Customers who join optical fibres to small glass sleeves do it by hand under a microscope, and spoil too many joints.
We want to sell them a bench-top workstation that aligns the fibres, glues them into the sleeve and cures the glue.

1. Volume: 30 machines a year.
2. Workpieces: a glass sleeve 3 mm in diameter and 19 mm long, bored 1.9 mm from both ends, with a 4.6 mm lens in its middle. One fibre enters each end. Fibres have a 2 mm jacket, a 2.5 mm ferrule and a 1.8 mm glass tip 10 mm long.
3. One fibre must find the strongest light by itself. It searches over at least 15 mm in height and in depth, in commanded steps of 0.5 µm or less, and enters and leaves the sleeve by itself.
4. Both fibres must turn to any angle about their own axis. The sleeve and the second fibre need setting only when a new batch starts.
5. Glue comes from a standard 3 ml luer-lock syringe and cures at 365 nm. Both sleeve ends are glued and cured without moving the joint.
6. The operator must see the joint from above and from the side, on C-mount cameras.
7. Tools travel at least 200 mm along the fibre line, and leave the sleeve free for loading from above.
8. Payload: 0.2 kg on each fibre holder, 0.5 kg on each tool.
9. Nothing may drop onto the glass when power fails.
10. Size with its own plugs: at most 800 wide, 650 deep and 580 mm high. Mass: at most 60 kg.
11. The deck must take our M6 fixtures on a 25 mm grid, and our magnetic-base fixtures.
12. A separate cabinet holds controls and drivers. It gives 48, 24, 12 and 5 V, and air at 4 bar.
13. Build cost: 30,000 euros or less.
14. We are a precision machine shop. There is no budget for moulds or casting patterns, and our deburring tumbler takes parts up to 300 mm long.

The designer's answer:

**What the glass allows**

A 1.8 tip in a 1.9 bore has 0.05 mm of room all round. Each bore is (19 - 4.6) / 2 = 7.2 deep. So the search for light happens with the tip outside the sleeve, and the tip then goes in about 5 mm. The forces of the work are small. Fineness of motion, stillness and care for the glass settle the design.

**Fibres on the deck, tools overhead**

Tools and fibres must move 200 mm past each other. The first option is a sliding table under fixed tools. The fibre holders with their micrometers and plugs span about 646 mm, and 646 + 200 = 846 breaks the 800 limit. So the tools travel.

The second option hangs the searching fibre from the gantry too. The beam is a 20 x 80 profile lying flat, with about 25,000 mm⁴. Under some 10 kg at mid span the bare beam sinks 100 x 525³ / (48 x 69,000 x 25,000) = 0.17 mm, hundreds of times the 0.5 µm step. The gantry module on top stiffens it, but far from enough. So both fibres and the sleeve stand on the deck, and the carriage overhead takes glue, lamps and microscopes.

**A deck that magnets hold to**

A solid steel plate of 600 x 400 x 50 weighs 94 kg. Solid aluminium weighs 32 kg, but holds no magnet. The deck is therefore a bonded sandwich of about 28 kg: 430 stainless skins of 6 and 5 mm on steel rails and a steel honeycomb core. Its bending stiffness is about one and a half times that of the aluminium plate. 430 is magnetic, and the 6 mm top skin gives an M6 thread one diameter of engagement.

Depth decides the board too. The side microscope reaches 376 mm behind the board's middle. A 600 deep board would make 676 in all; 400 makes 576.

**One fibre searches, the rest is set by hand**

The right fibre stands on three equal motor stages, 60 square and 30 high, each with 20 mm of travel. Crossed-roller guides are preloaded by set screws, so they have no play. A five-phase stepper makes 500 steps a turn, so a 1 mm ball screw moves 2 µm per full step, and the driver divides that further. The motor's 0.05 N m gives 2π x 0.05 x 0.9 / 0.001 = 280 N at peak and 140 N rated. The upright stage lifts about 1.4 kg with payload, or 14 N. Measured light closes the loop, so the stages need no encoders.

Motors on the left fibre and the sleeve would add four screws, bearing sets, limit boards and drivers. Except for the left fibre's stroke into the sleeve, they are set once a batch, so the cost aim gives them micrometers. The left fibre keeps a fixed height of 130 above the deck, and the sleeve is raised to it. A bell crank turns that micrometer's push upward, so its thimble faces the operator.

**Rolling a fibre about itself**

The fibre runs through a 30 mm bore in each rotary table, and an arm holds its ferrule on the table's axis. Two pairs of dowels locate the arm and its tip block. A 180:1 worm turns the table by 0.72 / 180 = 0.004° per full step. Its lead angle is 1.4°, so it holds without current. Even 0.4 kg standing 20 mm off the axis asks only 0.08 N m of the rated 1.1.

**Holding glass without crushing it**

The sleeve lies on a ledge against a fixed jaw. A sliding jaw presses it through 1.5 mm of rubber. Its slot meets a shoulder screw when the rubber is squeezed by 0.35, so a hard turn of the thumb screw goes into steel. That screw's bracket is a fork round the pedestal, which keeps its push out of the stage below.

**Glue, light and two views on one carriage**

The carriage runs on a size 12 rail with two blocks. With full payloads its overhang makes about 5 N m; one block stands about 25. The side microscope hangs behind the beam and partly balances the top one in front.

A 12 x 5 ball screw and a 0.32 N m servo give 2π x 0.32 x 0.9 / 0.005 = 360 N. Some 7 kg needs about 20 N, so force doesn't decide the motor. Its encoder does, because a stepper that lost steps would put the glue in the wrong place unnoticed.

The two tool slides have 28 mm steppers with Tr8 x 1.5 screws. The 3.8° lead angle is below the friction angle of about 5.7°, so they should hold without a brake. They lift about 10 N of their rated 45. The lamps end 20 mm from the fibre, at -45, 0 and 45° from upright.

Bare lamps would shine at the operator's eyes. A screen of UV-absorbing amber acrylic, 100 x 86 and 3 thick, therefore rides on the curing arm's nose, 60 in front of the fibre. It covers the view of the lit spot up to about 50° above level. The front lamp's wires pass through a notch, which lies in the shadow of that lamp's post.

The top lens hangs 104 above the fibre. At the far end of its working range, 190, the camera would stand 596 high, over the limit.

**Thirty a year without moulds**

Most pieces are milled from 6061 plate, and deep pockets have corners of about 3 mm for a 6 mm cutter. Posts, beam and module base are sawn from 6063 profile. Flat and folded pieces are laser-cut, knobs and lamp posts are turned, and the two kinds of motor and coupling cover are printed in PA12. The UV screen is milled from acrylic sheet. The beam, module base, cover strip and the deck's skins and rails are too long for the tumbler, so the mill breaks their open edges.

Screws, guides, bearings, worm sets, micrometers, lenses, cameras and lamps are bought.

**Cables, assembly and service**

A board on the carriage gathers its motors, sensors and lamps. Two trunk cables, two camera cables and the air hose, all 4 mm thick, roll side by side on a tray behind the beam. Their radius is 35, nearly nine diameters.

The deck is bonded first. The fibre and sleeve stacks are built from the bottom up, and each stage is indicated square to the fibre line before it is tightened. The beam, gantry module and carriage follow. Eight screws beside the rail release the module whole.

**Check against the brief**

- Volume and shop limits: met. No piece needs a mould or pattern.
- Workpieces: met for their sizes. The left tip at full travel stops 1.7 short of the lens. That gap, and the right tip's 0.2, count on sleeve and ferrules lying as drawn; the pedestal and tip blocks still need end stops.
- Search: range met, 20 mm in height and depth. The tip starts 5 deep and draws back 10, so it ends 5 clear. Steps of 0.5 µm are to be tested, since they depend on the driver and on friction.
- Any roll angle: met, ±180° on both.
- Setting once a batch: not shown across the fibres, as the spread of sleeves, ferrules and tips must fit the 0.05 mm of room and has to be measured on a batch; missed along them, as the left tip is wound into each sleeve by hand. A fourth motor stage must take over that stroke, and its travel must still end short of the lens. Its drive and its place under the left bracket have to be worked out. It costs one more driver and some width for its plug.
- Glue and cure with the joint at rest: the reach is met at both ends, with carriage stops from 0 to 81.5 in a range of -112 to 138. The syringe is a 3 ml luer-lock, and the lamps give 365 nm. Cure on the underside is to be tested, as all lamps shine from above.
- Two views: met, one at a time. The lens axes stand 6.5 mm apart along the fibre, so the carriage shifts to centre each. From the side, the fixed jaw hides the sleeve's middle but not its ends.
- Tool travel: met, 250 mm. At the right end everything on the carriage is 11 mm clear of the sleeve.
- Payload: met by the drive forces above.
- Power failure: met for the rolls. The tool slides hold only as long as their threads' friction stays above 0.07, to be tested with greased nuts. The upright ball screw can run back; the motor's detent must hold about 2.2 mN m, to be tested. Whichever slips needs a brake. The cabinet's glue valve must vent the hose, so that no glue drips.
- Size: met, 717 x 576 x 510 mm. The fourth stage's plug will reach 39 past the deck's left edge, and 717 + 39 = 756 still fits.
- Mass: met on an estimate of 50 kg.
- Deck: met, 345 M6 holes in magnetic steel. The machine's own feet and plates use 20 of them and cover others.
- Supplies: met, through one socket on the beam and the stages' own plugs.
- Cost: not costed; the parts list must be priced against the 30,000 euros before release. Hand-set axes, three equal stages, no stage encoders and no moulds serve it.

Some weak spots remain. Software must stop the right tip 2 mm further in, as the lens stands at 2.2 mm, must keep it from moving sideways inside the sleeve, and must limit the needle's way down. The tool slides have no encoders, so steps lost there show only at their end sensors; software must check the dispenser at its upper one before each joint. The left tip is wound into each new sleeve by hand, 6 mm or twelve turns of its micrometer. There are no tilt axes, so the fibres' angle rests on careful assembly; how much tilt the light allows has still to be asked of the buyer. The lamps still call for UV glasses: the screen covers the view from the front, but what escapes past it and along the fibres has to be measured. The machine is open: the gantry's drive is limited to 140 N, and at full current a small stage would pinch with 280 N. The stages' drivers are therefore set to 40% current, which gives 0.4 x 280 = 112 N at peak and 0.4 x 140 = 56 N rated, still four times what the upright stage lifts; the pinch force and the 0.5 µm steps are to be tested at that setting.

The model below still has the left micrometer, and lacks the end stops for sleeve and ferrules. I hold back its release until the fourth stage and these stops are in and the parts list is priced.

design.py (build123d, millimetres) builds the pieces and their assembly, and ends with product, the parts list, where each made piece names the folder of its shop programs. Part 1 of 5:

FILE: design.py
"""Optical alignment gantry workstation: couples two fibres into a sleeve, glues and cures them.

X runs along the fibre, Y to the rear. Heights count from the breadboard's top.
"""

import math
from collections import defaultdict
from contextlib import contextmanager

from build123d import *


UP, DOWN = (0, 0, 1), (0, 0, -1)
RIGHT, LEFT = (1, 0, 0), (-1, 0, 0)
BACK, FRONT = (0, 1, 0), (0, -1, 0)
CUT = Mode.SUBTRACT

# Metric coarse screws: pitch, clearance hole, head, counterbore, hexagon key
PITCH = {2: 0.4, 2.5: 0.45, 3: 0.5, 4: 0.7, 5: 0.8, 6: 1}
CLEAR = {2: 2.4, 2.5: 2.9, 3: 3.4, 4: 4.5, 5: 5.5, 6: 6.6}
HEAD = {2: 3.8, 2.5: 4.5, 3: 5.5, 4: 7, 5: 8.5, 6: 10}
SUNK = {2: 4.3, 2.5: 5, 3: 6, 4: 8, 5: 9.5, 6: 11}
KEY = {2: 1.5, 2.5: 2, 3: 2.5, 4: 3, 5: 4, 6: 5}
DRILL_POINT = 140
LEAD_IN = 0.3
DOWEL_PRESS, BEARING_PRESS = 0.02, 0.006  # dowel holes are reamed under size; pressed bearings sit on k5 journals
NIP, RETAINER_T = 0.2, 2  # a locating bearing stands proud of its seat, so that the retainer clamps it at its least width too
MAGNET_D, MAGNET_T = 4, 2

# Breadboard: M6 on a 25 grid
BOARD_W, BOARD_D, BOARD_T, BOARD_R, BOARD_EDGE = 600, 400, 50, 10, 2
GRID, GRID_COLUMNS, GRID_ROWS = 25, 23, 15
TOP_SKIN, BOTTOM_SKIN, RAIL_T = 6, 5, 12
GRID_COUNTERSINK = 6.6  # breaks the mouth of each thread
CORE_T = BOARD_T - TOP_SKIN - BOTTOM_SKIN
RECESS_W, RECESS_H, RECESS_DEPTH, BAND_DEPTH = 500, 21, 9, 1.5
ISOLATOR_D, ISOLATOR_H, ISOLATOR_X, ISOLATOR_Y = 40, 10, 230, 120
CELL = 46
DECK = ISOLATOR_H + BOARD_T

# The fibre line, and what stands on it
FIBRE_Y, FIBRE_H = -34, 130
JACKET_D, FERRULE_D, SLEEVE_D, SLEEVE_L = 2, 2.5, 3, 19
GLASS_TIP, SLEEVE_BORE, LENS_L = (1.8, 10), 1.9, 4.6  # the tips go into the sleeve, up to the lens in its middle
LEFT_X, MIDDLE_X, RIGHT_X, RIGHT_Y = -137.5, 12.5, 216, 25
LEFT_FIBRE, RIGHT_FIBRE = (25.5, 41.5, 214.5), (40.5, 31.5, 206.5)  # X of the tip, ferrule, whole length
SLEEVE_X, DRAWN_OUT = 36, {"right x": 9}  # the right tip stands in the sleeve, and is drawn out before either moves across the other

# Adapter plates
ADAPTER_L, ADAPTER_T, ADAPTER_SLOT_X, ADAPTER_FLOOR, ADAPTER_ROWS = 120, 15, 12.5, 6, (-75, 0)
WIDE_W, WIDE_T, WIDE_X, WIDE_SLOT_Y, WIDE_FLOOR, WIDE_COLUMNS = 120, 11, 191, 50, 4, (150, 225)
WIDE_NOTCH = (45.5, 42)  # room for the right post's foot

# All stages: 60 square, M4 on a 50 square
STAGE, BOLTS = 60, 50
EDGE, BOLT = STAGE / 2, BOLTS / 2
CORNERS = [(x, y) for x in (-BOLT, BOLT) for y in (-BOLT, BOLT)]

# Crossed-roller guides of size 2: a pair of rails 6 x 12, counterbored M3 holes at 15 pitch
GUIDE_H, GUIDE_IN, GUIDE_SPLIT, GUIDE_OUT, GUIDE_GAP = 6, 15.5, 21.5, 27.5, 0.3
INNER_SCREW_Y, OUTER_SCREW_Y, GUIDE_HOLES, MIDDLE_HOLES = 18, 25, (-22.5, -7.5, 7.5, 22.5), (-7.5, 7.5)
SHORT_GUIDE, GUIDE_THREAD, GUIDE_FLOOR, PRELOAD_X = 30, 3.6, 2.3, 20

# 28 mm steppers: pilot 22, M2.5 on a 23 square, shaft 5
STEPPER, STEPPER_L, STEPPER_PILOT, STEPPER_BOLT, STEPPER_SHAFT, STEPPER_NOTCH = 28, 32, 22, 11.5, 5, 6
STEPPER_SEAMS = (7, 25)
STEPPER_HOLES = [(a, b) for a in (-STEPPER_BOLT, STEPPER_BOLT) for b in (-STEPPER_BOLT, STEPPER_BOLT)]
SMALL_COUPLING = (12, 12)  # diameter, length

# Motor stages: travel along X, the motor at +X
MOTOR_STAGE_H, STAGE_TRAVEL, STAGE_AXIS, STAGE_GUIDE_Z, STAGE_FLANGE_T = 30, 10, 15, 17, 9
STAGE_UNDER = STAGE_GUIDE_Z + GUIDE_H
STAGE_WALL_X, STAGE_BEARING_X, STAGE_POCKET_X = 19, 21, 29
STAGE_FLANGE_X, STAGE_MOTOR_X = 42, 47
STAGE_NUT_X, STAGE_NUT_L, STAGE_NUT_SCREW, STAGE_LEAD, RETAINER_SCREW = -6, 16, 6, 1, 7.2
STAGE_OVERRUN, STOP_WASHER, STOP_NUT = 1.5, (4.3, 9, 0.8), (7, 3.2)  # ISO 7089 and ISO 4032, M4
STAGE_STOP_X = STAGE_NUT_X - STAGE_NUT_L / 2 - STAGE_TRAVEL - STAGE_OVERRUN
STAGE_LEAD_AT, STAGE_NECK_H, NECK_COVER_T, NECK_SCREW = (-25, 10), 21.5, 1, (36, 18)
LIMIT_COVER, LIMIT_COVER_SCREW = (42, 1), (17, 3.2)
LIMIT_BOARD, LIMIT_SCREW_X, LIMIT_Y, LIMIT_Z, PCB_T = (40, 9), 8.7, -25.4, 12.2, 1.6
STAGE_MAGNET_Z, HALL_AT, HALL_REACH = 20.3, 2, 7  # a Hall switch trips 6.5 before the magnet is level with it

# Motor leads with their round plugs
LEAD_D, LEAD_L, PLUG_L, STUD_L, BOOT_L = 7.5, 154, 45, 4.5, 28
TAIL_D, TAIL_AT, SPOUT_L = 2.5, 6, 10
ROLL_BOOT_L, ROLL_LEAD_L, ROLL_PLUG_L = 37, 54, 28
ROLL_LEAD_BEND, ROLL_LEAD_CLOCK = 35, 35  # dressed up and to the left, so that plug and mate stay in front of the side microscope

# Manual stages: the micrometer pushes toward +X
MANUAL_H, MANUAL_TRAVEL, MANUAL_BASE_T, MANUAL_AXIS = 16, 6.5, 4.5, 8
MANUAL_UNDER = MANUAL_BASE_T + GUIDE_H
MICROMETER_STEM, STEM_L, MICROMETER_REACH, MICROMETER_L, MICROMETER_PITCH, RING_T = 9.5, 9.5, 20, 42, 0.5, 6
SIDE_DRIVE_Y, SIDE_DRIVE_X, SIDE_SCREWS, END_SCREW_Y, ANVIL_SCREWS = 41, 4, (-14, 16), 7.5, (12, 19)
LOW_SCREW_Z, HIGH_SCREW_Z, BRACKET_FOOT, SIDE_FOOT_T, MANUAL_FLOOR = 2.5, 13, 5, 4, 1.8
LOCK_T, LOCK_SCREW_X, LOCK_GAP = 1, 8, 0.1
LUG_X, SPRING_END_X, SPRING_D, SPRING_WIRE, SPRING_FREE, SPRING_COILS = -20, 20, 4.6, 0.5, 56, 36

# Lift stage
LIFT_H, LIFT_TRAVEL, LIFT_BASE_T, LIFT_TOP_T, LIFT_COLUMN_H, LIFT_FRONT = 47, 5, 5.5, 6, 35.5, -29.8
LIFT_GUIDE_X, LIFT_GUIDE_Z, LIFT_LEG_T, LIFT_LEG_Z, LIFT_COVER_T = -15, 26, 6, 11.5, 1
LIFT_LEG_X, LIFT_UNDER = LIFT_GUIDE_X - GUIDE_H - LIFT_LEG_T / 2, LIFT_H - LIFT_TOP_T
LIFT_SHOULDER, LIFT_LEG_SCREW, LIFT_LEG_FLOOR, LIFT_LEG_DOWEL, LIFT_COVER_SCREW = 4, 6, 2.7, 13, 15
LIFT_DRIVE_X, LIFT_DRIVE_Z, LIFT_LOCK_X, LIFT_LOCK_Z, LIFT_LOCK_SCREW = 1, 18, 13, 30, 2.3
CRANK_ARM, CRANK_NOSE, CRANK_W, CRANK_PIN = 12, 3.5, 7.8, 3
CRANK_Y, CRANK_Z = LIFT_FRONT + MICROMETER_REACH + CRANK_NOSE, LIFT_DRIVE_Z + CRANK_ARM

# Rotary stages: the axis is Z, the worm lies along Y
ROTARY_T, ROTARY_H, ROTARY_TABLE_T, ROTARY_BORE, ROTARY_SIDE = 28, 35, 6.5, 30, 44
WORM_X, WORM_Z, WORM_D, WORM_RATIO = 33, 16, 12, 180
CHAMBER_D, CHAMBER_Z, WHEEL_Z, WHEEL_HUB, HUB_D = 56, 11.5, (12.5, 19.5), (43, 23.5), 38
WINDOW_X, WINDOW_W, WINDOW_H, WINDOW_R = 31, 26, 10, 8.5  # where worm and wheel mesh
RING_BORE, RING_D, RING_Z, RING_SHOULDER, RING_SCREW_R = 35, 46, (5, 10), 43, 25.3
RING_SCREWS = [(RING_SCREW_R * math.cos(math.radians(a)), RING_SCREW_R * math.sin(math.radians(a))) for a in (60, 180, 300)]
WORM_FRONT, WORM_REAR, WORM_SHAFT, TABLE_PITCH = -24, 17, 4, 0.75
TABLE_NUT, TABLE_NUT_PIN = (40, 42, 4), (1.8, 19.3)  # nose, outside, length; spanner pins and their radius
WORM_KNOB_D, STAGE_KNOB_D, KNOB_T = 18, 12, 5
ADAPTER_FLANGE, ADAPTER_TAB, ADAPTER_BLOCK, COVER_W, COVER_L, COVER_SCREW = 1.5, 5, 7, 31.5, 39.5, (4.5, 6.5)
ADAPTER_SCREWS, ROLL_TAIL_AT = [(-10.5, 0), (0, -10.5)], (18, -7)
ROLL_LEAD_AT, HOME_AT, HOME_R = (9, 18), (-4.5, 25), 24
TABLE_HOLE_R, TABLE_HOLES, RIM_HOLE, HOUSING_HOLE = 21, (-90, -45, 0, 45, 90), -67.5, (26, 8)
SWITCH_L, SWITCH_NUT = 22, (6, 2)  # M4 x 0.5 barrel

# Brackets on the stacks
BRACKET_T, RIB_W, RIB_FOOT, RIB_TOP, LEFT_FACE, RIBBED_FLOOR = 12, 20, -18, 51, 20, 7.2
LEFT_BRACKET_H = ADAPTER_T + 2 * MANUAL_H
LIFT_FOOT_Y, LIFT_FACE_Y = -5, 33
LIFT_BRACKET_H = WIDE_T + 2 * MOTOR_STAGE_H
ROLL_BRACKET_T, ROLL_FACE_X, ROLL_FLANGE_X = 10, -41, 8
ROLL_AXIS_Y = FIBRE_Y - (RIGHT_Y + LIFT_FACE_Y - MOTOR_STAGE_H)

# Fibre arms: the origin is on the fibre, at the rotary table's face
ARM_L, ARM_W, ARM_Z, ARM_FLANGE, ARM_RELIEF_X, ARM_DECK_T, ARM_RIB = 68, 38, (-24, -8), 8, 38, 5, 18
ARM_SCREW_Y, ARM_SCREW_Z = 12.5, -18
ARM_DOWEL, TIP_DOWEL = (15.5, -14), (7.5, -11.5)  # two pairs of dowels put the ferrule on the roll axis
CLAMP_X, CLAMP_L, CLAMP_W, CLAMP_SCREW, CLAMP_MAGNET_Y = 50, 16, 26, (4.7, 5), -10.2
HINGE_Y, HINGE_Z, LID_T, LID_LIP, LID_OPEN, LID_AJAR, KNUCKLE_W, PAD = 9, 3, 4, 4, 100, 70, 10, (16, 6, 1.5)
PAD_SQUEEZE = 0.4
TIP_L, TIP_SCREW, TIP_KNOB_Z, TIP_HEEL_Z, TIP_JAW_T = 12, (4.5, -19), -12, -20.5, 4

# Pedestal and sleeve clamp
PEDESTAL_X, PEDESTAL_W, PEDESTAL_D, PEDESTAL_FOOT, PEDESTAL_FLOOR = MIDDLE_X + BOLT, 14, 40, 8, 3.2
NEST_Z = FIBRE_H - (ADAPTER_T + LIFT_H + MANUAL_H) - SLEEVE_D / 2
JAW_L, JAW_T, JAW_SCREW_Y, PUSH_SCREW_L = 14, 4.9, -9, 25
JAW_PAD_T, JAW_SQUEEZE, SHOULDER = 1.5, 0.35, (4, 5, 6)  # the shoulder screw's diameter, length and thread
JAW_FACE, JAW_STROKE = JAW_SQUEEZE - JAW_PAD_T - SLEEVE_D / 2, 3
BAR_T, BAR_Z, BAR_SCREWS, BAR_FRONT = 3, (21, 32), (-3, -14), -46

# Gantry frame: 20 x 80 profile, slot 6
PROFILE_T, PROFILE_W, PROFILE_CELLS, CORE_HOLE, SLOT_DEPTH = 20, 80, (-30, -10, 10, 30), 4.2, 6.1
POST_X, POST_Y, POST_L, POST_THREAD = 262.5, 130, 180, 14
BEAM_L = 2 * POST_X + PROFILE_T
FOOT_W, FOOT_Y, FOOT_T, FOOT_FLOOR, FOOT_ROWS = 50, (-62, 56), 10, 4, (-55, 45)
BEAM_H = FOOT_T + POST_L + PROFILE_T / 2

# Gantry module: the origin is under its screw, on the beam
MODULE_Y, MODULE_W, MODULE_H, MODULE_AXIS, MODULE_BEVEL = 140, 54, 52, 33, 3
MODULE_X, MODULE_END, BLOCK_T, HOUSING_L, MOTOR_PLATE_T = -127, 266, 12, 45, 9
MODULE_FLOOR, MODULE_WALL, FRONT_WALL, REAR_WALL = 5, 9, 15, 24
RAIL_SEAT = (12.5, 1)  # width and depth; it is milled, and the rail lies against its front edge
TIE_Y, TIE_LOW, TIE_HIGH = 22, 6.5, 44
MODULE_SCREWS, MODULE_SCREW_Y, MODULE_SWITCHES, MODULE_SWITCH_Z = (-100, -25, 160, 235), 20, (-61.5, 261.5), 12
COVER_Z, COVER_T, STRIP_W, STRIP_SCREW_Y, LEDGE_L, STRIP_CLAMP = 45.5, 1.5, 34, 11, 6, (12, 2)
BUMPER_Y, BUMPER_Z, HOUSING_SCREW_AT = 22, 29, (23, 17)
GANTRY_RETAINER_D, GANTRY_RETAINER_BORE, GANTRY_RETAINER_SCREW = 33, 16.5, 9.2
GANTRY_RETAINER_HOLES = [(a, b) for a in (-GANTRY_RETAINER_SCREW, GANTRY_RETAINER_SCREW) for b in (-GANTRY_RETAINER_SCREW, GANTRY_RETAINER_SCREW)]
SERVO, SERVO_L, SERVO_PILOT, SERVO_SHAFT = 38, 81, 30, 8  # 38 mm servo flange, M3 on a bolt circle of 45
SERVO_BOLT = 22.5 * math.cos(math.radians(45))
SERVO_HOLES = [(-SERVO_BOLT, -SERVO_BOLT), (SERVO_BOLT, SERVO_BOLT)]
SERVO_PLUGS = [(-65.3, -26, 9.7), (-37.2, -25, 11.8)]  # encoder, power
GANTRY_LEAD, GANTRY_RANGE = 5, (-112, 138)
GANTRY_COUPLING, SWITCH_GAP = (19, 25), 0.5
SLIDER_X, SLIDER_L, SLIDER_TOP, SLIDER_SCREW, GANTRY_NUT, GANTRY_NUT_SCREW = 87, 70, 48, (27, 22), (30, 30, 24), 8
SLIDER_BLOCK_X, SLIDER_FLOOR = 18.5, MODULE_AXIS - GANTRY_NUT[2] / 2 - 0.3
SADDLE_X, SADDLE_T, SADDLE_FLOOR, END_CAP_L, END_CAP_Z, END_CAP_SCREW = (5, 122), 13, 8.5, 15, (1.5, 10.5), (11, 6)

# Size 12 profile rails and their blocks
RAIL_W, RAIL_H, RAIL_BLOCK, RAIL_BLOCK_H, RAIL_BLOCK_SCREW, RAIL_BLOCK_THREAD = 12, 8, (34.7, 27), 13, (7.5, 10), 3.5
LONG_RAIL, LONG_RAIL_X, LONG_RAIL_HOLES = 380, 72, [25 * k - 175 for k in range(15)]  # every second hole has a screw
SHORT_RAIL, SHORT_RAIL_HOLES = 140, [25 * k - 62.5 for k in range(6)]
BLOCK_HOLES = [(a * RAIL_BLOCK_SCREW[0], b * RAIL_BLOCK_SCREW[1]) for a in (-1, 1) for b in (-1, 1)]

# Carriage plate and what it carries
PLATE_T, PLATE_X, PLATE_Y, PLATE_STEP_X = 10, (0, 128), (63, 205), 18
PLATE_H = BEAM_H + PROFILE_T / 2 + SLIDER_TOP + SADDLE_T + PLATE_T
PLATE_SCREWS, PLATE_SPARE = [(14, 4), (72, -21), (72, 21)], (14, 103)
PLATE_DOWELS, CABLE_HOLES, CABLE_HOLE_D = [(44, -12), (100, 8)], [(-36, 124), (50, 105)], 10
DOVETAIL, DOVETAIL_BASE, DOVETAIL_H, DOVETAIL_BOLT, DOVETAIL_TRAVEL = 40, 20, 31, 12, 10
DOVETAIL_HOLES = [(a * DOVETAIL_BOLT, b * DOVETAIL_BOLT) for a in (-1, 1) for b in (-1, 1)]
SIDE_STAGE, TOP_STAGE = (43, 180), (107, 125)
CAMERA_ARM_T, HANGER_Y, HANGER_W, HANGER_SCREW_X, COLLAR_T, SIDE_COLLAR, TOP_COLLAR = 8, 236, 50, 12, 10, 66, 66
MICROSCOPE_X = 49.5
BARREL_D, BARREL_L, LENS_FLANGE, TUBE_D, TUBE_L, C_MOUNT = 50, 96, (58, 3), 38, 67, 25.4  # C-mount, 1 inch x 32
CAMERA_W, CAMERA_L = 48, 50
JUNCTION, JUNCTION_AT, JUNCTION_SCREW_X, JUNCTION_SPACER = (50, 26), (103, 190), 21.5, 5
JUNCTION_PLUGS = {
    "curing motor": (-14, 9), "curing upper": (-6, 9), "curing lower": (1.5, 9), "lamp 1": (8.5, 9), "lamp 2": (15, 9),
    "dispenser motor": (-14, -9), "dispenser upper": (-6, -9), "dispenser lower": (1.5, -9), "lamp 3": (8.5, -9),
}

# Loom: five high-flex lines side by side, which roll on a tray behind the beam at a radius of nearly nine diameters
LOOM_LINES = ("hose", "trunk 1", "trunk 2", "top camera", "side camera")
LOOM_D, LOOM_PITCH, LOOM_Y, LOOM_R, LOOM_BEND_X = 4, 4.2, 191, 35, 50
LOOM_HANGER_X, LOOM_SCREW_Y, LOOM_CLAMP, LOOM_CLAMP_SCREW, LOOM_SQUEEZE = 116, 6, (10, 35, 7), 14, 0.4
TRAY_X, TRAY_W, TRAY_Z, TRAY_T, TRAY_LIP, TRAY_SCREWS, TRAY_CLAMP_X, CLINCH_HOLE = (-15, 205), 42, (-33, 6), 1.5, 10, (5, 185), 130, 4.2
BEAM_REAR = POST_Y + PROFILE_W / 2
LOOM_LOW = BEAM_H + TRAY_Z[0] + TRAY_T + LOOM_D / 2
LOOM_HIGH = LOOM_LOW + 2 * LOOM_R

# Supply socket: at the beam's right end, where no moving piece comes behind its plug
SOCKET_X, SOCKET_W, SOCKET_D, SOCKET_Z, SOCKET_SCREW_X, SOCKET_AIR_Z = 242, 38, 36, (-34, 18), 25, -16

# Tool slides: the origin is on the screw, under the motor plate
SLIDE_W, SLIDE_L, SLIDE_BASE_Y, SLIDE_PLATE_T, SLIDE_END_SCREW = 32, 148, (21, 27), 7, (10, 24)
SLIDE_MOUNT_X, SLIDE_ROWS, SLIDE_LEAD, SLIDE_STROKE = 11, (-14, -39, -57, -75), 1.5, (-120, -33)
CURE_SLIDE, CURE_AT = (-43.5, 60, 342), -118
GLUE_SLIDE, GLUE_AT = (42, 46, 360), -105  # the syringe passes 3 behind the top microscope when that is centred fully to the rear
MOUNT_D, MOUNT_H, MOUNT_ROWS, MOUNT_SCREWS, MOUNT_CORNER = 24, 26, (4, 22), [(-1, 17), (10, 17)], (9, 14)
CARRIAGE_Y, CARRIAGE_Z, SLIDE_NUT_SCREW, SLIDE_NUT_FLANGE = (-13, 8), (-20, 28), 8, 3.5
SENSOR_X, SENSOR_Z, SENSOR_Y, SENSOR_SCREW, SENSOR_RAIL_W, SENSOR_RAIL_SCREWS = -30.5, (-38, -128), 23, (5, -6.5), 4.5, (-29, -105)
FLAG_Z, FLAG_H, FLAG_T, FLAG_Y, FLAG_SCREWS = -4, 10, 1, (-10, 4, 15.5), (-7.5, -3)
TOOL_PLATE_T, TOOL_PLATE_TOP, TOOL_PLATE_FLOOR, CURE_PLATE_END, GLUE_PLATE_END = 8, 31, 5.8, -70, -101
TOOL_Y = CARRIAGE_Y[0] - TOOL_PLATE_T

# Curing arm: three lamps that aim at the fibre
CURE_ARM_T, CURE_ARM_Z, CURE_LAP, CURE_LAP_SCREWS = 10, (24, 71), 5, (31, 61)
CURE_REACH = CURE_SLIDE[1] + TOOL_Y - FIBRE_Y
LAMP_TILTS, LAMP_RADIUS, LAMP_D, LAMP_SPAN, LAMP_STUB = (-45, 0, 45), 50, 11, (-30, 18), 30
CURE_ARM_HOLES, CURE_ARM_TOP_HOLE = [(49, 41), (52, 66)], 9
CURE_NOSE, SCREEN_T, SCREEN_X, SCREEN_Z, SCREEN_SCREWS = -60, 3, (-21, 79), (-10, 76), (35, 56)
SCREEN_NOTCH_X, SCREEN_NOTCH_Z = (15, 39), 49  # room for the front lamp's wires
POST_D, LAMP_POST_L, LAMP_X = 16, 26, 13.5

# Dispenser
SYRINGE_D, SYRINGE_L, SYRINGE_Y, HOLDER_W, HOLDER_H, HOLDER_TAB, HOLDER_Z = 11, 65, -14, 14, 36, 61, 140
HOLDER_SCREWS, GUARD_AT, GUARD_TIP, GUARD_SCREWS, GUARD_T, GUARD_BOSS = (43, 55), (-18, 9), (-45, -11), [(-4, 6), (-4, 12)], 1.5, 6
HOLDER_SEAT, HOLDER_SLIT, HOLDER_CLAMP_SCREW, HOLDER_CLAMP_FLOOR = 16, 2.5, (-4.5, 30), 2.8
LUER_TIP, LUER_TAPER, LUER_WEDGE, LUER_THREAD, LUER_PITCH = 4, 0.06, 0.04, 7.8, 2.5  # luer lock, ISO 80369-7
LUER_COLLAR, LUER_ROOT, LUER_END, HUB_Z = (9.6, -9), -2, -11, (-17.5, -4.5)  # from the syringe's shoulder
NEEDLE_D, NEEDLE_TOP, NEEDLE_R, NEEDLE_HOOK, NEEDLE_TIP = 0.8, 3, 3, 2, (26, FIBRE_Y, FIBRE_H + 3)

# Where the gantry stands to glue and to cure each end of the sleeve
LAMP_SPOT_X = CURE_SLIDE[0] - SLIDE_W / 2 + CURE_ARM_T + LAMP_X
GLUE_STOPS = [SLEEVE_X + end - NEEDLE_TIP[0] for end in (-SLEEVE_L / 2 - 0.5, SLEEVE_L / 2 + 0.5)]
CURE_STOPS = [SLEEVE_X + end - LAMP_SPOT_X for end in (-SLEEVE_L / 2, SLEEVE_L / 2)]

# Detector on the right post
DETECTOR, DETECTOR_Y, DETECTOR_H, DETECTOR_PLATE_T, DETECTOR_SCREW_Y, DETECTOR_SCREW_Z = (45, 53, 36), 49, 118, 5, 80, 9
DETECTOR_NOSE = (25.5, 12)  # its middle from the left edge, and its neck
DETECTOR_SLOT_Y = POST_Y + PROFILE_CELLS[1]


# ---------------------------------------------------------------- features

HOLES = []  # the hole table of the piece that is being built


def ends(size):
    """From and to: a pair as it is, one number to both sides of zero."""
    return tuple(size) if isinstance(size, (tuple, list)) else (-size, size)


def both(v):
    return (-v, v)


def block(x, y, z, mode=Mode.ADD):
    (x0, x1), (y0, y1), (z0, z1) = (sorted(ends(v)) for v in (x, y, z))
    with Locations((x0, y0, z0)):
        Box(x1 - x0, y1 - y0, z1 - z0, align=Align.MIN, mode=mode)


def oblong(u, v, radius=0, bevel=0):
    """The corners of a rectangle, rounded or bevelled."""
    (u0, u1), (v0, v1) = ends(u), ends(v)
    if bevel:
        b = bevel
        return [(u0 + b, v0), (u1 - b, v0), (u1, v0 + b), (u1, v1 - b), (u1 - b, v1), (u0 + b, v1), (u0, v1 - b), (u0, v0 + b)]
    return [(u0, v0, radius), (u1, v0, radius), (u1, v1, radius), (u0, v1, radius)]


def outline(corners, plane=Plane.XY):
    """A sketch through corners (u, v), or (u, v, radius)."""
    with BuildSketch(plane) as sketch:
        Polygon(*[c[:2] for c in corners], align=None)
        for c in corners:
            if len(c) > 2 and c[2]:
                fillet(sketch.vertices().sort_by_distance((c[0], c[1], 0))[0], c[2])
    return sketch.sketch


def prism(axis, corners, span, mode=Mode.ADD):
    """An outline extruded along X (it lies in y, z), Y (x, z) or Z (x, y)."""
    start, end = sorted(ends(span))
    plane, way = {"X": (Plane.YZ.offset(start), RIGHT), "Y": (Plane.XZ.offset(-start), BACK), "Z": (Plane.XY.offset(start), UP)}[axis]
    extrude(outline(corners, plane), end - start, dir=way, mode=mode)


def slot(at, way, along, length, width, depth):
    """A slot with round ends; length is overall."""
    with BuildSketch(Plane(origin=at, x_dir=along, z_dir=way)) as sketch:
        SlotOverall(length, width)
    extrude(sketch.sketch, depth, dir=way, mode=CUT)


def turned(profile, spots=((0, 0, 0),), way=UP, mode=Mode.ADD):
    """A profile of (diameter, distance along way), revolved at each spot."""
    with BuildPart() as tool:
        revolve(outline([(d / 2, z) for d, z in profile], Plane.XZ), Axis.Z)
    with Locations(*[Plane(origin=spot, z_dir=way).location for spot in spots]):
        add(tool.part, mode=mode)


def stepped(*steps, start=0, bore=0):
    """The profile of a shaft or sleeve: (diameter, where it ends), one after the other."""
    profile = [(bore, start)]
    for d, end in steps:
        profile += [(d, profile[-1][1]), (d, end)]
    return profile + [(bore, steps[-1][1])]


def hole(kind, profile, spots, way, **sizes):
    turned(profile, spots, way, CUT)
    HOLES.extend(dict(kind=kind, at=tuple(spot), way=way, **sizes) for spot in spots)


def drill(spots, way, d, depth):
    """Through holes."""
    hole("drill", stepped((d, depth)), spots, way, d=d, depth=depth)


def recess(spots, way, d, depth):
    """Round pockets with a flat floor."""
    hole("recess", stepped((d, depth)), spots, way, d=d, depth=depth)


def counterbore(spots, way, size, depth, floor):
    """Clearance holes through depth, with floor left under the screw's head."""
    recess(spots, way, SUNK[size], depth - floor)
    drill(spots, way, CLEAR[size], depth)


def tap(spots, way, size, depth, through=False, pitch=None):
    """Tapped holes; a blind one is drilled three pitches deeper."""
    pitch = pitch or PITCH[size]
    core, drilled = size - pitch, depth + 3 * pitch
    point = core / 2 / math.tan(math.radians(DRILL_POINT / 2))
    profile = stepped((size, depth)) if through else stepped((size, depth), (core, drilled))[:-1] + [(0, drilled + point)]
    hole("tap", profile, spots, way, d=size, depth=depth, pitch=pitch, through=through)


def seat(spots, way, d, depth, through=False):
    """Reamed or bored holes, H7, with a lead-in."""
    hole("seat", [(0, 0), (d + 2 * LEAD_IN, 0), (d, LEAD_IN), (d, depth), (0, depth)], spots, way, d=d, depth=depth, through=through)


def countersink(spots, way, size, depth):
    """For ISO 10642 heads."""
    rim = 2.24 * size
    hole("countersink", [(0, 0), (rim, 0), (CLEAR[size], (rim - CLEAR[size]) / 2), (CLEAR[size], depth), (0, depth)], spots, way, d=CLEAR[size], depth=depth, rim=rim)


def bore(spots, way, d, depth):
    """Plain holes that stay out of the hole table."""
    turned(stepped((d, depth)), spots, way, CUT)


def flat(points, z):
    return [(x, y, z) for x, y in points]


# ---------------------------------------------------------------- breadboard

def grid_holes():
    return [(GRID * (i - GRID_COLUMNS // 2), GRID * (j - GRID_ROWS // 2)) for j in range(GRID_ROWS) for i in range(GRID_COLUMNS)]


def board_screws():
    """Where feet and adapter plates are screwed down."""
    feet = [(x + side * GRID / 2, POST_Y + y) for x in both(POST_X) for side in both(1) for y in FOOT_ROWS]
    narrow = [(x + side, y) for x in (LEFT_X, MIDDLE_X) for side in both(ADAPTER_SLOT_X) for y in ADAPTER_ROWS]
    return feet + narrow + [(x, RIGHT_Y + y) for x in WIDE_COLUMNS for y in both(WIDE_SLOT_Y)]


def make_top_skin():
    with BuildPart() as part:
        prism("Z", oblong(BOARD_W / 2, BOARD_D / 2, BOARD_R), (-TOP_SKIN, 0))
        chamfer(part.edges().group_by(Axis.Z)[-1], BOARD_EDGE)  # skins and rails meet in a seam
        tap(flat(grid_holes(), 0), DOWN, 6, TOP_SKIN, through=True)
    return part.part


def make_bottom_skin():
    with BuildPart() as part:
        prism("Z", oblong(BOARD_W / 2, BOARD_D / 2, BOARD_R), (0, BOTTOM_SKIN))
    return part.part


def make_front_rail():
    middle = BOARD_T / 2 - BOTTOM_SKIN
    with BuildPart() as part:
        prism("Z", [(-BOARD_W / 2, 0, BOARD_R), (BOARD_W / 2, 0, BOARD_R), (BOARD_W / 2, RAIL_T), (-BOARD_W / 2, RAIL_T)], (0, CORE_T))
        prism("Y", oblong(RECESS_W / 2, (middle - RECESS_H / 2, middle + RECESS_H / 2), 3.2), (0, RECESS_DEPTH), CUT)  # round corners
    return part.part


def make_side_rail():
    middle = BOARD_T / 2 - BOTTOM_SKIN
    with BuildPart() as part:
        block(BOARD_D / 2 - RAIL_T, (0, RAIL_T), (0, CORE_T))
        block(BOARD_D / 2, (0, BAND_DEPTH), (middle - RECESS_H / 2, middle + RECESS_H / 2), CUT)
    return part.part


def make_honeycomb_core():
    """Bonded between the skins; its cells are finer than drawn"""
    w, d = BOARD_W / 2 - RAIL_T - 0.5, BOARD_D / 2 - RAIL_T - 0.5
    r, row = (CELL - 0.8) / math.sqrt(3), CELL * math.sqrt(3) / 2
    centres = [(CELL * (i + j % 2 / 2), row * j) for j in range(-4, 5) for i in range(-6, 7 - j % 2)]
    clipped = lambda v, limit: max(1 - limit, min(limit - 1, v))
    cells = [Wire.make_polygon([(clipped(x + r * math.sin(k * math.pi / 3), w), clipped(y + r * math.cos(k * math.pi / 3), d)) for k in range(6)]) for x, y in centres]
    with BuildPart() as part:
        extrude(Face(Wire.make_rect(2 * w, 2 * d), cells), CORE_T, dir=UP)
        bore(flat(board_screws(), CORE_T), DOWN, 9, 8)  # room for the sealing cups
    return part.part


def make_isolator():
    with BuildPart() as part:
        turned([(0, 0), (ISOLATOR_D, 0), (0.84 * ISOLATOR_D, -ISOLATOR_H), (0, -ISOLATOR_H)])
    return part.part


def make_adapter_plate():
    with BuildPart() as part:
        prism("Z", oblong(EDGE, ADAPTER_L / 2, bevel=3), (0, ADAPTER_T))
        for x in both(ADAPTER_SLOT_X):
            for y in both(41):
                slot((x, y, ADAPTER_T), DOWN, BACK, 29, SUNK[6], ADAPTER_T - ADAPTER_FLOOR)
                slot((x, y, ADAPTER_T), DOWN, BACK, 24.6, CLEAR[6], ADAPTER_T)
        slot((-EDGE, -3, 10), RIGHT, BACK, 24, 6.5, 1.5)
        tap(flat(CORNERS, ADAPTER_T), DOWN, 4, 9)
    return part.part


def make_wide_adapter_plate():
    with BuildPart() as part:
        prism("Z", oblong(WIDE_W / 2, WIDE_W / 2, bevel=3), (0, WIDE_T))
        prism("Z", oblong((WIDE_NOTCH[0], WIDE_W), (WIDE_NOTCH[1], WIDE_W), 3.2), (0, WIDE_T), CUT)
        for x, y, length in ((0, -WIDE_SLOT_Y, 112), (-7.5, WIDE_SLOT_Y, 97)):
            slot((x, y, WIDE_T), DOWN, RIGHT, length, SUNK[6], WIDE_T - WIDE_FLOOR)
            slot((x, y, WIDE_T), DOWN, RIGHT, length - SUNK[6] + CLEAR[6], CLEAR[6], WIDE_T)
        tap([(BOLT * i, BOLT * j, WIDE_T) for i in range(-2, 3) for j in range(-1, 2)], DOWN, 4, 7)
    return part.part


# ---------------------------------------------------------------- guides, motors, bearings

def guide_rail(length, holes, outer):
    """One rail of a crossed-roller pair, on the stage's +Y side."""
    mid, tip = GUIDE_H / 2, GUIDE_SPLIT + 1.2
    with BuildPart() as part:
        if outer:
            face = GUIDE_SPLIT + 0.1
            prism("X", [(face, GUIDE_GAP), (GUIDE_OUT, GUIDE_GAP), (GUIDE_OUT, GUIDE_H), (face, GUIDE_H), (face, mid + 1.15), (tip + 0.05, mid), (face, mid - 1.15)], length / 2)
            turned(stepped((3, GUIDE_THREAD), (SUNK[2], GUIDE_H)), [(x, OUTER_SCREW_Y, GUIDE_H) for x in holes], DOWN, CUT)
            stop_y = OUTER_SCREW_Y
        else:
            face, top = GUIDE_SPLIT - 0.1, GUIDE_H - GUIDE_GAP
            prism("X", [(GUIDE_IN, 0), (face, 0), (face, mid - 1.3), (tip, mid), (face, mid + 1.3), (face, top), (GUIDE_IN, top)], length / 2)
            turned(stepped((2.55, GUIDE_THREAD), (SUNK[2], GUIDE_H)), [(x, INNER_SCREW_Y, 0) for x in holes], UP, CUT)  # M2 screws pass through its threads
            stop_y = INNER_SCREW_Y
        for side in both(1):  # the cage's end screws
            turned([(2.6, 0), (3.6, 0), (3.6, 0.6), (2.6, 0.6)], [(side * length / 2, stop_y, mid)], (-side, 0, 0), CUT)
    return part.part


def make_inner_rail():
    return guide_rail(STAGE, GUIDE_HOLES, False)


def make_outer_rail():
    return guide_rail(STAGE, GUIDE_HOLES, True)


def make_short_inner_rail():
    return guide_rail(SHORT_GUIDE, MIDDLE_HOLES, False)


def make_short_outer_rail():
    return guide_rail(SHORT_GUIDE, MIDDLE_HOLES, True)


def guide_holes(y, along=MIDDLE_HOLES):
    return [(a, b) for a in along for b in both(y)]


def preload_holes(y, rail_seat):
    """Set screws in the table's lip press one outer rail onto its rollers"""
    return [(x, y, rail_seat + (GUIDE_H + GUIDE_GAP) / 2) for x in both(PRELOAD_X)]


def profile_rail(length, holes):
    w = RAIL_W / 2
    side = [(w, 0), (w, 4.5), (w - 1, 5.5), (w, 6.5), (w, RAIL_H)]
    with BuildPart() as part:
        prism("X", side + [(-y, z) for y, z in reversed(side)], length / 2)
        turned(stepped((SUNK[3], 4.5), (CLEAR[3], RAIL_H)), [(x, 0, RAIL_H) for x in holes], DOWN, CUT)
    return part.part


def make_gantry_rail():
    return profile_rail(LONG_RAIL, LONG_RAIL_HOLES)


def make_slide_rail():
    return profile_rail(SHORT_RAIL, SHORT_RAIL_HOLES)


def make_rail_block():
    w = RAIL_W / 2 + 0.04
    side = [(w, 0), (w, 4.5), (w - 1, 5.5), (w, 6.5), (w, RAIL_H + 0.04)]
    with BuildPart() as part:
        block(RAIL_BLOCK[0] / 2, RAIL_BLOCK[1] / 2, (3, RAIL_BLOCK_H))
        prism("X", side + [(-y, z) for y, z in reversed(side)], RAIL_BLOCK[0], CUT)
        bore(flat(BLOCK_HOLES, RAIL_BLOCK_H), DOWN, 3, RAIL_BLOCK_THREAD + 0.5)
    return part.part


def stepper(through_screws, terminal_box=False):
    """The case stands on its front face, z = 0; the shaft points to -Z."""
    half = STEPPER / 2
    with BuildPart() as part:
        prism("Z", oblong(half, half, bevel=2), (0, STEPPER_L))
        turned(stepped((STEPPER_PILOT, 1.5)), way=DOWN)
        turned(stepped((STEPPER_SHAFT + 0.1 if through_screws else 9.1, 4), (16.4, STEPPER_L - 4), start=-1.5), mode=CUT)
        if through_screws:
            for a, b in STEPPER_HOLES:
                block((a - 2.7 * math.copysign(1, a), math.copysign(half, a)), (b - 2.7 * math.copysign(1, b), math.copysign(half, b)), (STEPPER_L - STEPPER_NOTCH, STEPPER_L), CUT)
            bore(flat(STEPPER_HOLES, 0), UP, 2.7, STEPPER_L)
        else:
            bore(flat(STEPPER_HOLES, 0), UP, 2.5, 5)
        if terminal_box:
            for z in STEPPER_SEAMS:  # between the stator and its end shields
                extrude(outline(oblong(half + 1, half + 1), Plane.XY.offset(z)) - outline(oblong(half - 0.3, half - 0.3, bevel=2), Plane.XY.offset(z)), 0.4, dir=UP, mode=CUT)
            prism("X", [(half, 21), (half + 4, 21), (half + 6, 23), (half + 6, STEPPER_L), (half, STEPPER_L)], 8)
            bore([(0, 0, STEPPER_L)], DOWN, STEPPER_SHAFT + 0.1, 4)
    return part.part


def make_stage_motor():
    return stepper(True, True)


def make_roll_motor():
    return stepper(True)


def make_slide_motor():
    half = STEPPER / 2
    with BuildPart() as part:
        add(stepper(False))
        bore([(-half, 7, 7), (-half, -7, 26), (-half, -7, 12)], RIGHT, 2.5, 1)  # the screws of its case
        bore([(7, -half, z) for z in (9, 22)], BACK, 2.5, 1)
    return part.part


# The rotors of the bought motors
def make_stage_rotor():
    with BuildPart() as part:
        turned(stepped((STEPPER_SHAFT, 4.05), (16, STEPPER_L - 4.05), (STEPPER_SHAFT, STEPPER_L + 6), start=-8))
    return part.part


def make_roll_rotor():
    with BuildPart() as part:
        turned(stepped((STEPPER_SHAFT, 4.05), (16, STEPPER_L - 4.05), start=-8))
    return part.part


def ring(inside, outside, width):
    with BuildPart() as part:
        turned(stepped((outside, width), bore=inside))
    return part.part


# Bore, the inner ring's outside, outside and width of each bearing
BEARINGS = {
    "Bearing 684": (4, 5.6, 9, 4),
    "Bearing 625": (5, 8.5, 16, 5),
    "Bearing 686": (6, 8.2, 13, 5),
    "Stage bearing": (4, 5.6, 9, 8),
    "Gantry bearing": (8, 11.5, 19, BLOCK_T),
    "Table bearing": (RING_BORE, 40.4, RING_D, RING_Z[1] - RING_Z[0]),
}


def make_inner_ring(name):
    inside, split, outside, width = BEARINGS[name]
    return ring(inside, split, width)


def make_outer_ring(name):
    inside, split, outside, width = BEARINGS[name]
    return ring(split + 0.1, outside, width)


def coupling(d, length, screw, motor):
    """A clamp coupling: the screw goes in at z = 0, the motor at the other end"""
    with BuildPart() as part:
        turned([(screw, 0), (d, 0), (d, 0.35 * length), (d - 2, 0.35 * length), (d - 2, 0.65 * length), (d, 0.65 * length), (d, length), (motor, length), (motor, length / 2), (screw, length / 2)])
        bore([(0.36 * d, -d / 2, z * length) for z in (0.17, 0.83)], BACK, 0.17 * d, 0.4 * d)
    return part.part


def make_small_coupling():
    return coupling(*SMALL_COUPLING, 3, STEPPER_SHAFT)


def make_gantry_coupling():
    return coupling(*GANTRY_COUPLING, 6, SERVO_SHAFT)


def locknut(thread, nose, d, length):
    """A round locknut; its nose, at z = 0, bears on the inner ring"""
    with BuildPart() as part:
        turned(stepped((nose, 0.5), (d, length), bore=thread))
        for side in both(1):
            block((side * (d / 2 - 0.5), side * d), d, (0, length), CUT)
    return part.part


def make_stage_locknut():
    return locknut(4, 5.4, 7, 3)


def make_gantry_locknut():
    return locknut(8, 11, 14, 6)


def make_table_locknut():
    """Threaded M35 x 0.75 and turned by a pin spanner; its nose, at z = 0, bears on the inner ring"""
    (nose, d, length), (pin, radius) = TABLE_NUT, TABLE_NUT_PIN
    with BuildPart() as part:
        turned([(RING_BORE, 0), (nose, 0), (d, (d - nose) / 2), (d, length), (RING_BORE, length)])
        drill([(x, 0, length) for x in both(radius)], DOWN, pin, length)
    return part.part


def knob(d, shaft):
    with BuildPart() as part:
        turned([(shaft, 0), (d - 1, 0), (d, 0.5), (d, KNOB_T - 0.5), (d - 1, KNOB_T), (shaft, KNOB_T)])
        tap([(d / 2, 0, KNOB_T / 2)], LEFT, 2.5, d / 2 - 1.5, through=True)
    return part.part


def make_stage_knob():
    return knob(STAGE_KNOB_D, STEPPER_SHAFT)


def make_worm_knob():
    return knob(WORM_KNOB_D, WORM_SHAFT)


def lead_boot(length):
    """An M6 stud at z = 0 holds it. The lead's cores part inside it, and leave by two spouts as the motor's tail and the sensors' tail."""
    turned([(0, -STUD_L), (6, -STUD_L), (6, 0), (9, 0), (9, length - 13), (8, length - 13), (8, length - 11), (9, length - 11), (9, length - 2), (LEAD_D, length), (0, length)])
    spouts = [(0, y, length - SPOUT_L) for y in both(TAIL_AT)]
    turned([(0, 0), (TAIL_D + 2, 0), (TAIL_D + 2, SPOUT_L - 4), (TAIL_D, SPOUT_L - 2), (0, SPOUT_L - 2)], spouts)
    bore(spouts, UP, TAIL_D + 0.1, SPOUT_L / 2)


def round_plug(at, way, length):
    """Twelve pins; at is the middle of its face."""
    profile = [(0, 1), (9, 1), (14.5, 0.65), (14.5, 0.5), (12.5, 0.48), (12.5, 0.44), (15.5, 0.42), (15.5, 0.2), (14.5, 0.2), (14, 0.05), (12, 0), (9, 0), (9, 0.1), (0, 0.1)]
    turned([(d, -share * length) for d, share in profile], [at], way)


def make_motor_lead():
    with BuildPart() as part:
        lead_boot(BOOT_L)
        turned(stepped((LEAD_D, LEAD_L - PLUG_L), start=BOOT_L))
        round_plug((0, 0, LEAD_L), UP, PLUG_L)
    return part.part


def make_roll_lead():
    """It is bent toward -Y behind its boot, at a radius of three diameters."""
    bend, r = math.radians(ROLL_LEAD_BEND), 3 * LEAD_D
    way = Vector(0, -math.sin(bend), math.cos(bend))
    knee = Vector(0, r * (math.cos(bend) - 1), ROLL_BOOT_L + r * math.sin(bend))
    with BuildPart() as part:
        lead_boot(ROLL_BOOT_L)
        with BuildSketch(Plane.XY.offset(ROLL_BOOT_L)):
            Circle(LEAD_D / 2)
        revolve(axis=Axis((0, -r, ROLL_BOOT_L), RIGHT), revolution_arc=ROLL_LEAD_BEND)
        turned(stepped((LEAD_D, ROLL_LEAD_L - ROLL_PLUG_L + 1)), [knee], way)
        round_plug(knee + way * ROLL_LEAD_L, way, ROLL_PLUG_L)
    return part.part


def make_proximity_switch():
    with BuildPart() as part:
        turned(stepped((4, SWITCH_L - 3), (3.2, SWITCH_L)))
    return part.part


def make_home_switch():
    return make_proximity_switch()


def hexagon_nut(flats, height):
    """Threaded M4."""
    with BuildPart() as part:
        with BuildSketch():
            RegularPolygon(flats / 2, 6, major_radius=False)
            Circle(2, mode=CUT)
        extrude(amount=height)
    return part.part


def make_switch_nut():
    return hexagon_nut(*SWITCH_NUT)


# ---------------------------------------------------------------- motor stages

def make_stage_base():
    riser, mouth, lead_y, lead_z = GUIDE_SPLIT - 1, STAGE_POCKET_X - NIP, *STAGE_LEAD_AT
    with BuildPart() as part:
        block(EDGE, EDGE, (0, STAGE_FLANGE_T))
        block(EDGE, riser, (0, STAGE_GUIDE_Z))
        block(EDGE, GUIDE_IN, (0, STAGE_NECK_H))
        block(LIMIT_BOARD[0] / 2 + 0.2, (LIMIT_Y, -riser), (0, STAGE_GUIDE_Z))  # the limit board's seat
        prism("Y", oblong(LIMIT_BOARD[0] / 2 + 0.2, (6, MOTOR_STAGE_H), 1.6), (-EDGE, LIMIT_Y), CUT)
        neck = [(STAGE_FLANGE_X, GUIDE_IN, 3.1), (STAGE_FLANGE_X, 19), (STAGE_MOTOR_X, 19)]
        for root, top in (([(EDGE - 1, 19), (EDGE, 19), (EDGE, GUIDE_IN, 3.1)], STAGE_GUIDE_Z), ([(EDGE, GUIDE_IN)], STAGE_NECK_H)):
            prism("Z", root + neck + [(x, -y, *r) for x, y, *r in reversed(root + neck)], (1, top))
        block((STAGE_FLANGE_X, STAGE_MOTOR_X), 19, (1, MOTOR_STAGE_H - 1))
        block((STAGE_FLANGE_X, STAGE_MOTOR_X), (-EDGE, 0), (1, STAGE_GUIDE_Z))
        prism("Z", oblong((-STAGE, STAGE_WALL_X), 11, 3.2), (6, MOTOR_STAGE_H), CUT)  # the nut's channel
        prism("Z", oblong((mouth, STAGE_FLANGE_X), 13, 3.2), (6, STAGE_UNDER), CUT)  # the coupling's pocket
        counterbore(flat(CORNERS, STAGE_FLANGE_T), DOWN, 4, STAGE_FLANGE_T, 4.5)
        tap(flat(guide_holes(INNER_SCREW_Y, GUIDE_HOLES), STAGE_GUIDE_Z), DOWN, 2, 5.5)
        tap([(x, LIMIT_Y, LIMIT_Z) for x in both(LIMIT_SCREW_X)], BACK, 2, 4.5)
        seat([(STAGE_MOTOR_X, 0, STAGE_AXIS)], LEFT, STEPPER_PILOT, STAGE_MOTOR_X - STAGE_FLANGE_X)
        seat([(mouth, 0, STAGE_AXIS)], LEFT, 9, mouth - STAGE_BEARING_X)
        drill([(STAGE_BEARING_X, 0, STAGE_AXIS)], LEFT, 7.5, STAGE_BEARING_X - STAGE_WALL_X)
        tap([(mouth, y, STAGE_AXIS) for y in both(RETAINER_SCREW)], LEFT, 2.5, 5)
        tap([(STAGE_MOTOR_X, a, STAGE_AXIS + b) for a, b in STEPPER_HOLES if b > 0], LEFT, 2.5, 5, through=True)
        tap([(STAGE_MOTOR_X, a, STAGE_AXIS + b) for a, b in STEPPER_HOLES if b < 0], LEFT, 2.5, 5)
        tap([(STAGE_MOTOR_X, lead_y, lead_z)], LEFT, 6, 5, through=True)
        tap([(x, -EDGE, LIMIT_COVER_SCREW[1]) for x in both(LIMIT_COVER_SCREW[0])], BACK, 2.5, 6)
        tap([(NECK_SCREW[0], -GUIDE_IN, NECK_SCREW[1])], BACK, 2, GUIDE_IN - 13, through=True)
    return part.part

def make_stage_table():
    t = MOTOR_STAGE_H - STAGE_UNDER
    with BuildPart() as part:
        block(EDGE, EDGE, (STAGE_GUIDE_Z + 0.5, MOTOR_STAGE_H))
        block(EDGE, GUIDE_OUT, (0, STAGE_UNDER), CUT)
        tap(flat(CORNERS + [(x, 0) for x in both(BOLT)] + [(0, y) for y in both(BOLT)], MOTOR_STAGE_H), DOWN, 4, t, through=True)
        counterbore(flat(guide_holes(OUTER_SCREW_Y), MOTOR_STAGE_H), DOWN, 3, t, GUIDE_FLOOR)
        tap(preload_holes(EDGE, STAGE_GUIDE_Z), FRONT, 2, EDGE - GUIDE_OUT, through=True)
        counterbore([(STAGE_NUT_X, y, MOTOR_STAGE_H) for y in both(STAGE_NUT_SCREW)], DOWN, 3, t, 3.5)
        recess([(0, -EDGE, STAGE_MAGNET_Z)], BACK, MAGNET_D + 0.1, MAGNET_T)
    return part.part


def make_stage_retainer():
    """Holds the bearing pair in its seat"""
    with BuildPart() as part:
        prism("Z", oblong(10, 5.8, 1), (0, RETAINER_T))
        drill([(0, 0, RETAINER_T)], DOWN, 7.6, RETAINER_T)
        drill([(x, 0, RETAINER_T) for x in both(RETAINER_SCREW)], DOWN, CLEAR[2.5], RETAINER_T)
    return part.part


def make_stage_ball_screw():
    """6 x 1, with its ends ground for the stop nut, and for bearing, locknut and coupling"""
    with BuildPart() as part:
        turned(stepped((4, STAGE_STOP_X), (6, STAGE_BEARING_X - 1), (5.4, STAGE_BEARING_X), (4, STAGE_POCKET_X + 3.5), (3, 38.5), start=-EDGE - 0.5), way=RIGHT)
    return part.part


def make_stage_ball_nut():
    """A block nut; its ball returns are left out"""
    top = STAGE_UNDER - STAGE_AXIS
    with BuildPart() as part:
        prism("X", oblong(9, (-6, top), bevel=1), STAGE_NUT_L / 2)
        bore([(-STAGE_NUT_L / 2, 0, 0)], RIGHT, 6.06, STAGE_NUT_L)
        bore([(0, y, top) for y in both(STAGE_NUT_SCREW)], DOWN, 3, 6)
    return part.part


def make_stop_washer():
    """Keeps the ball nut on its screw; at the other end the table meets the motor's flange."""
    return ring(*STOP_WASHER)


def make_stop_nut():
    return hexagon_nut(*STOP_NUT)


def make_coupling_cover():
    """Sits astride the base's neck, and the table passes over it."""
    (x, z), top, t = NECK_SCREW, STAGE_NECK_H + NECK_COVER_T, NECK_COVER_T + 0.2
    with BuildPart() as part:
        block((STAGE_POCKET_X - 2, STAGE_FLANGE_X - 0.3), GUIDE_IN - 0.3, (STAGE_NECK_H, top))
        for face, side in ((-GUIDE_IN, -1), (GUIDE_IN + 0.3, 1)):
            prism("X", [(0, top), (0, STAGE_NECK_H), (face, STAGE_NECK_H), (face, z - 4), (face + side * t, z - 4), (face + side * t, top)], (x - 2.6, x + 2.6))
        drill([(x, -GUIDE_IN - t, z)], BACK, CLEAR[2], t)
    return part.part


def make_limit_cover():
    length, t = LIMIT_COVER
    with BuildPart() as part:
        prism("Z", oblong(length / 2, (0.3, STAGE_GUIDE_Z), 1), (0, t))
        drill([(x, LIMIT_COVER_SCREW[1], t) for x in both(LIMIT_COVER_SCREW[0])], DOWN, CLEAR[2.5], t)
    return part.part


def make_limit_board():
    """Stands on the base's side under the table's lip, behind its cover"""
    with BuildPart() as part:
        block(LIMIT_BOARD[0] / 2, LIMIT_BOARD[1] / 2, (0, PCB_T))
        drill([(x, 0, PCB_T) for x in both(LIMIT_SCREW_X)], DOWN, 2.2, PCB_T)
    return part.part


# ---------------------------------------------------------------- manual stages

def make_manual_base():
    with BuildPart() as part:
        block(EDGE, EDGE, (0, MANUAL_BASE_T))
        block(EDGE, GUIDE_IN, (0, MANUAL_UNDER - 0.5))
        prism("Z", oblong((-STAGE, SPRING_END_X), 3, 1.6), (MANUAL_BASE_T, MANUAL_H), CUT)  # the spring's channel
        counterbore(flat(CORNERS, MANUAL_BASE_T), DOWN, 4, MANUAL_BASE_T, MANUAL_FLOOR)
        tap(flat(guide_holes(INNER_SCREW_Y, GUIDE_HOLES), MANUAL_BASE_T), DOWN, 2, MANUAL_BASE_T, through=True)
        tap([(x, EDGE, LOW_SCREW_Z) for x in both(LOCK_SCREW_X)], FRONT, 2, 5.5)
        tap([(x, EDGE, LOW_SCREW_Z) for x in SIDE_SCREWS], FRONT, 2.5, 7)
        tap([(x, -EDGE, LOW_SCREW_Z) for x in both(LOCK_SCREW_X)], BACK, 2, 5.5)
        tap([(-EDGE, y, LOW_SCREW_Z) for y in both(END_SCREW_Y)], RIGHT, 2.5, 6)
    return part.part


def make_manual_table():
    t, low, side = MANUAL_H - MANUAL_UNDER, MANUAL_BASE_T + 0.5, EDGE - LOCK_GAP
    with BuildPart() as part:
        block(EDGE, side, (low, MANUAL_H))
        block(EDGE, GUIDE_OUT, (0, MANUAL_UNDER), CUT)
        block((-EDGE, 2.5 - EDGE), 2.5, (low, MANUAL_UNDER))  # the centre drive pushes here
        block((LUG_X - 2.5, LUG_X), 2.5, (low, MANUAL_UNDER))  # the spring's seat
        tap(flat(CORNERS + [(x, 0) for x in both(BOLT)] + [(0, 0)], MANUAL_H), DOWN, 4, t, through=True)
        counterbore(flat(guide_holes(OUTER_SCREW_Y), MANUAL_H), DOWN, 3, t, GUIDE_FLOOR)
        tap(preload_holes(side, MANUAL_BASE_T), FRONT, 2, side - GUIDE_OUT, through=True)
        tap([(0, side, HIGH_SCREW_Z)], FRONT, 3, 6)
        tap([(0, -side, HIGH_SCREW_Z)], BACK, 3, 6)
        tap([(EDGE, y, HIGH_SCREW_Z) for y in ANVIL_SCREWS], LEFT, 2.5, 5)
    return part.part


def make_end_bracket():
    """Holds the micrometer on the stage's centre line."""
    back = -EDGE - MICROMETER_REACH
    with BuildPart() as part:
        block((back, -EDGE), 12, (0, BRACKET_FOOT))
        block((back, -EDGE), 5.1, (2.5, MANUAL_H), CUT)
        prism("X", [(-12, 0), (12, 0), (12, 12), (9, 15), (-9, 15), (-12, 12)], (back, back + RING_T))
        seat([(back, 0, MANUAL_AXIS)], RIGHT, MICROMETER_STEM, RING_T, through=True)
        drill([(back, y, LOW_SCREW_Z) for y in both(END_SCREW_Y)], RIGHT, CLEAR[2.5], MICROMETER_REACH)
        tap([(back + RING_T / 2, -12, MANUAL_AXIS)], BACK, 3, 8, through=True)
    return part.part


def make_side_bracket():
    """Holds the micrometer beside the stage; its ring stands between the two screws of a long foot."""
    far, low = SIDE_DRIVE_Y + 9, 0.1
    with BuildPart() as part:
        block((SIDE_SCREWS[0] - 4, SIDE_SCREWS[1] + 4), (EDGE, EDGE + SIDE_FOOT_T), (low, BRACKET_FOOT + 0.2))
        prism("X", [(EDGE, low), (far - 3, low), (far, 3.5), (far, 12.5), (far - 3, 15.5), (EDGE + 6, 15.5), (EDGE + 1, 10.5), (EDGE, BRACKET_FOOT + 0.2)], (SIDE_DRIVE_X, SIDE_DRIVE_X + RING_T))
        seat([(SIDE_DRIVE_X, SIDE_DRIVE_Y, MANUAL_AXIS)], RIGHT, MICROMETER_STEM, RING_T, through=True)
        drill([(x, EDGE + SIDE_FOOT_T, LOW_SCREW_Z) for x in SIDE_SCREWS], FRONT, CLEAR[2.5], SIDE_FOOT_T)
        tap([(SIDE_DRIVE_X + RING_T / 2, far, MANUAL_AXIS)], FRONT, 3, 5, through=True)
    return part.part


def make_anvil():
    near, far, low, top = EDGE + 0.5, SIDE_DRIVE_Y + 4, BRACKET_FOOT + 0.5, MANUAL_H - 0.2
    with BuildPart() as part:
        prism("X", [(near, low), (far, low), (far, 12), (near + 7, 12), (near + 3, top), (near, top)], (SIDE_DRIVE_X + MICROMETER_REACH, EDGE + 4))
        block((EDGE, EDGE + 4), (9, near), (MANUAL_UNDER - 0.3, top))
        drill([(EDGE + 4, y, HIGH_SCREW_Z) for y in ANVIL_SCREWS], LEFT, CLEAR[2.5], 4)
    return part.part


def make_lock_plate():
    """The lock screw runs in its slot, whose ends stop the table."""
    with BuildPart() as part:
        prism("Z", oblong(11, (0.2, MANUAL_H - 0.1), 1.5), (0, LOCK_T))
        slot((0, HIGH_SCREW_Z, LOCK_T), DOWN, RIGHT, 2 * MANUAL_TRAVEL + 3.1, 3.2, LOCK_T)
        drill([(x, LOW_SCREW_Z, LOCK_T) for x in both(LOCK_SCREW_X)], DOWN, CLEAR[2], LOCK_T)
    return part.part


def make_return_spring():
    """At its fitted length"""
    return ring(SPRING_D - 2 * SPRING_WIRE, SPRING_D, SPRING_END_X - LUG_X)


def make_micrometer_sleeve():
    """13 mm head with a plain 9.5 stem; its shoulder is z = 0."""
    with BuildPart() as part:
        turned(stepped((10, -3), (12, 0), (MICROMETER_STEM, STEM_L), start=-22, bore=5))
    return part.part
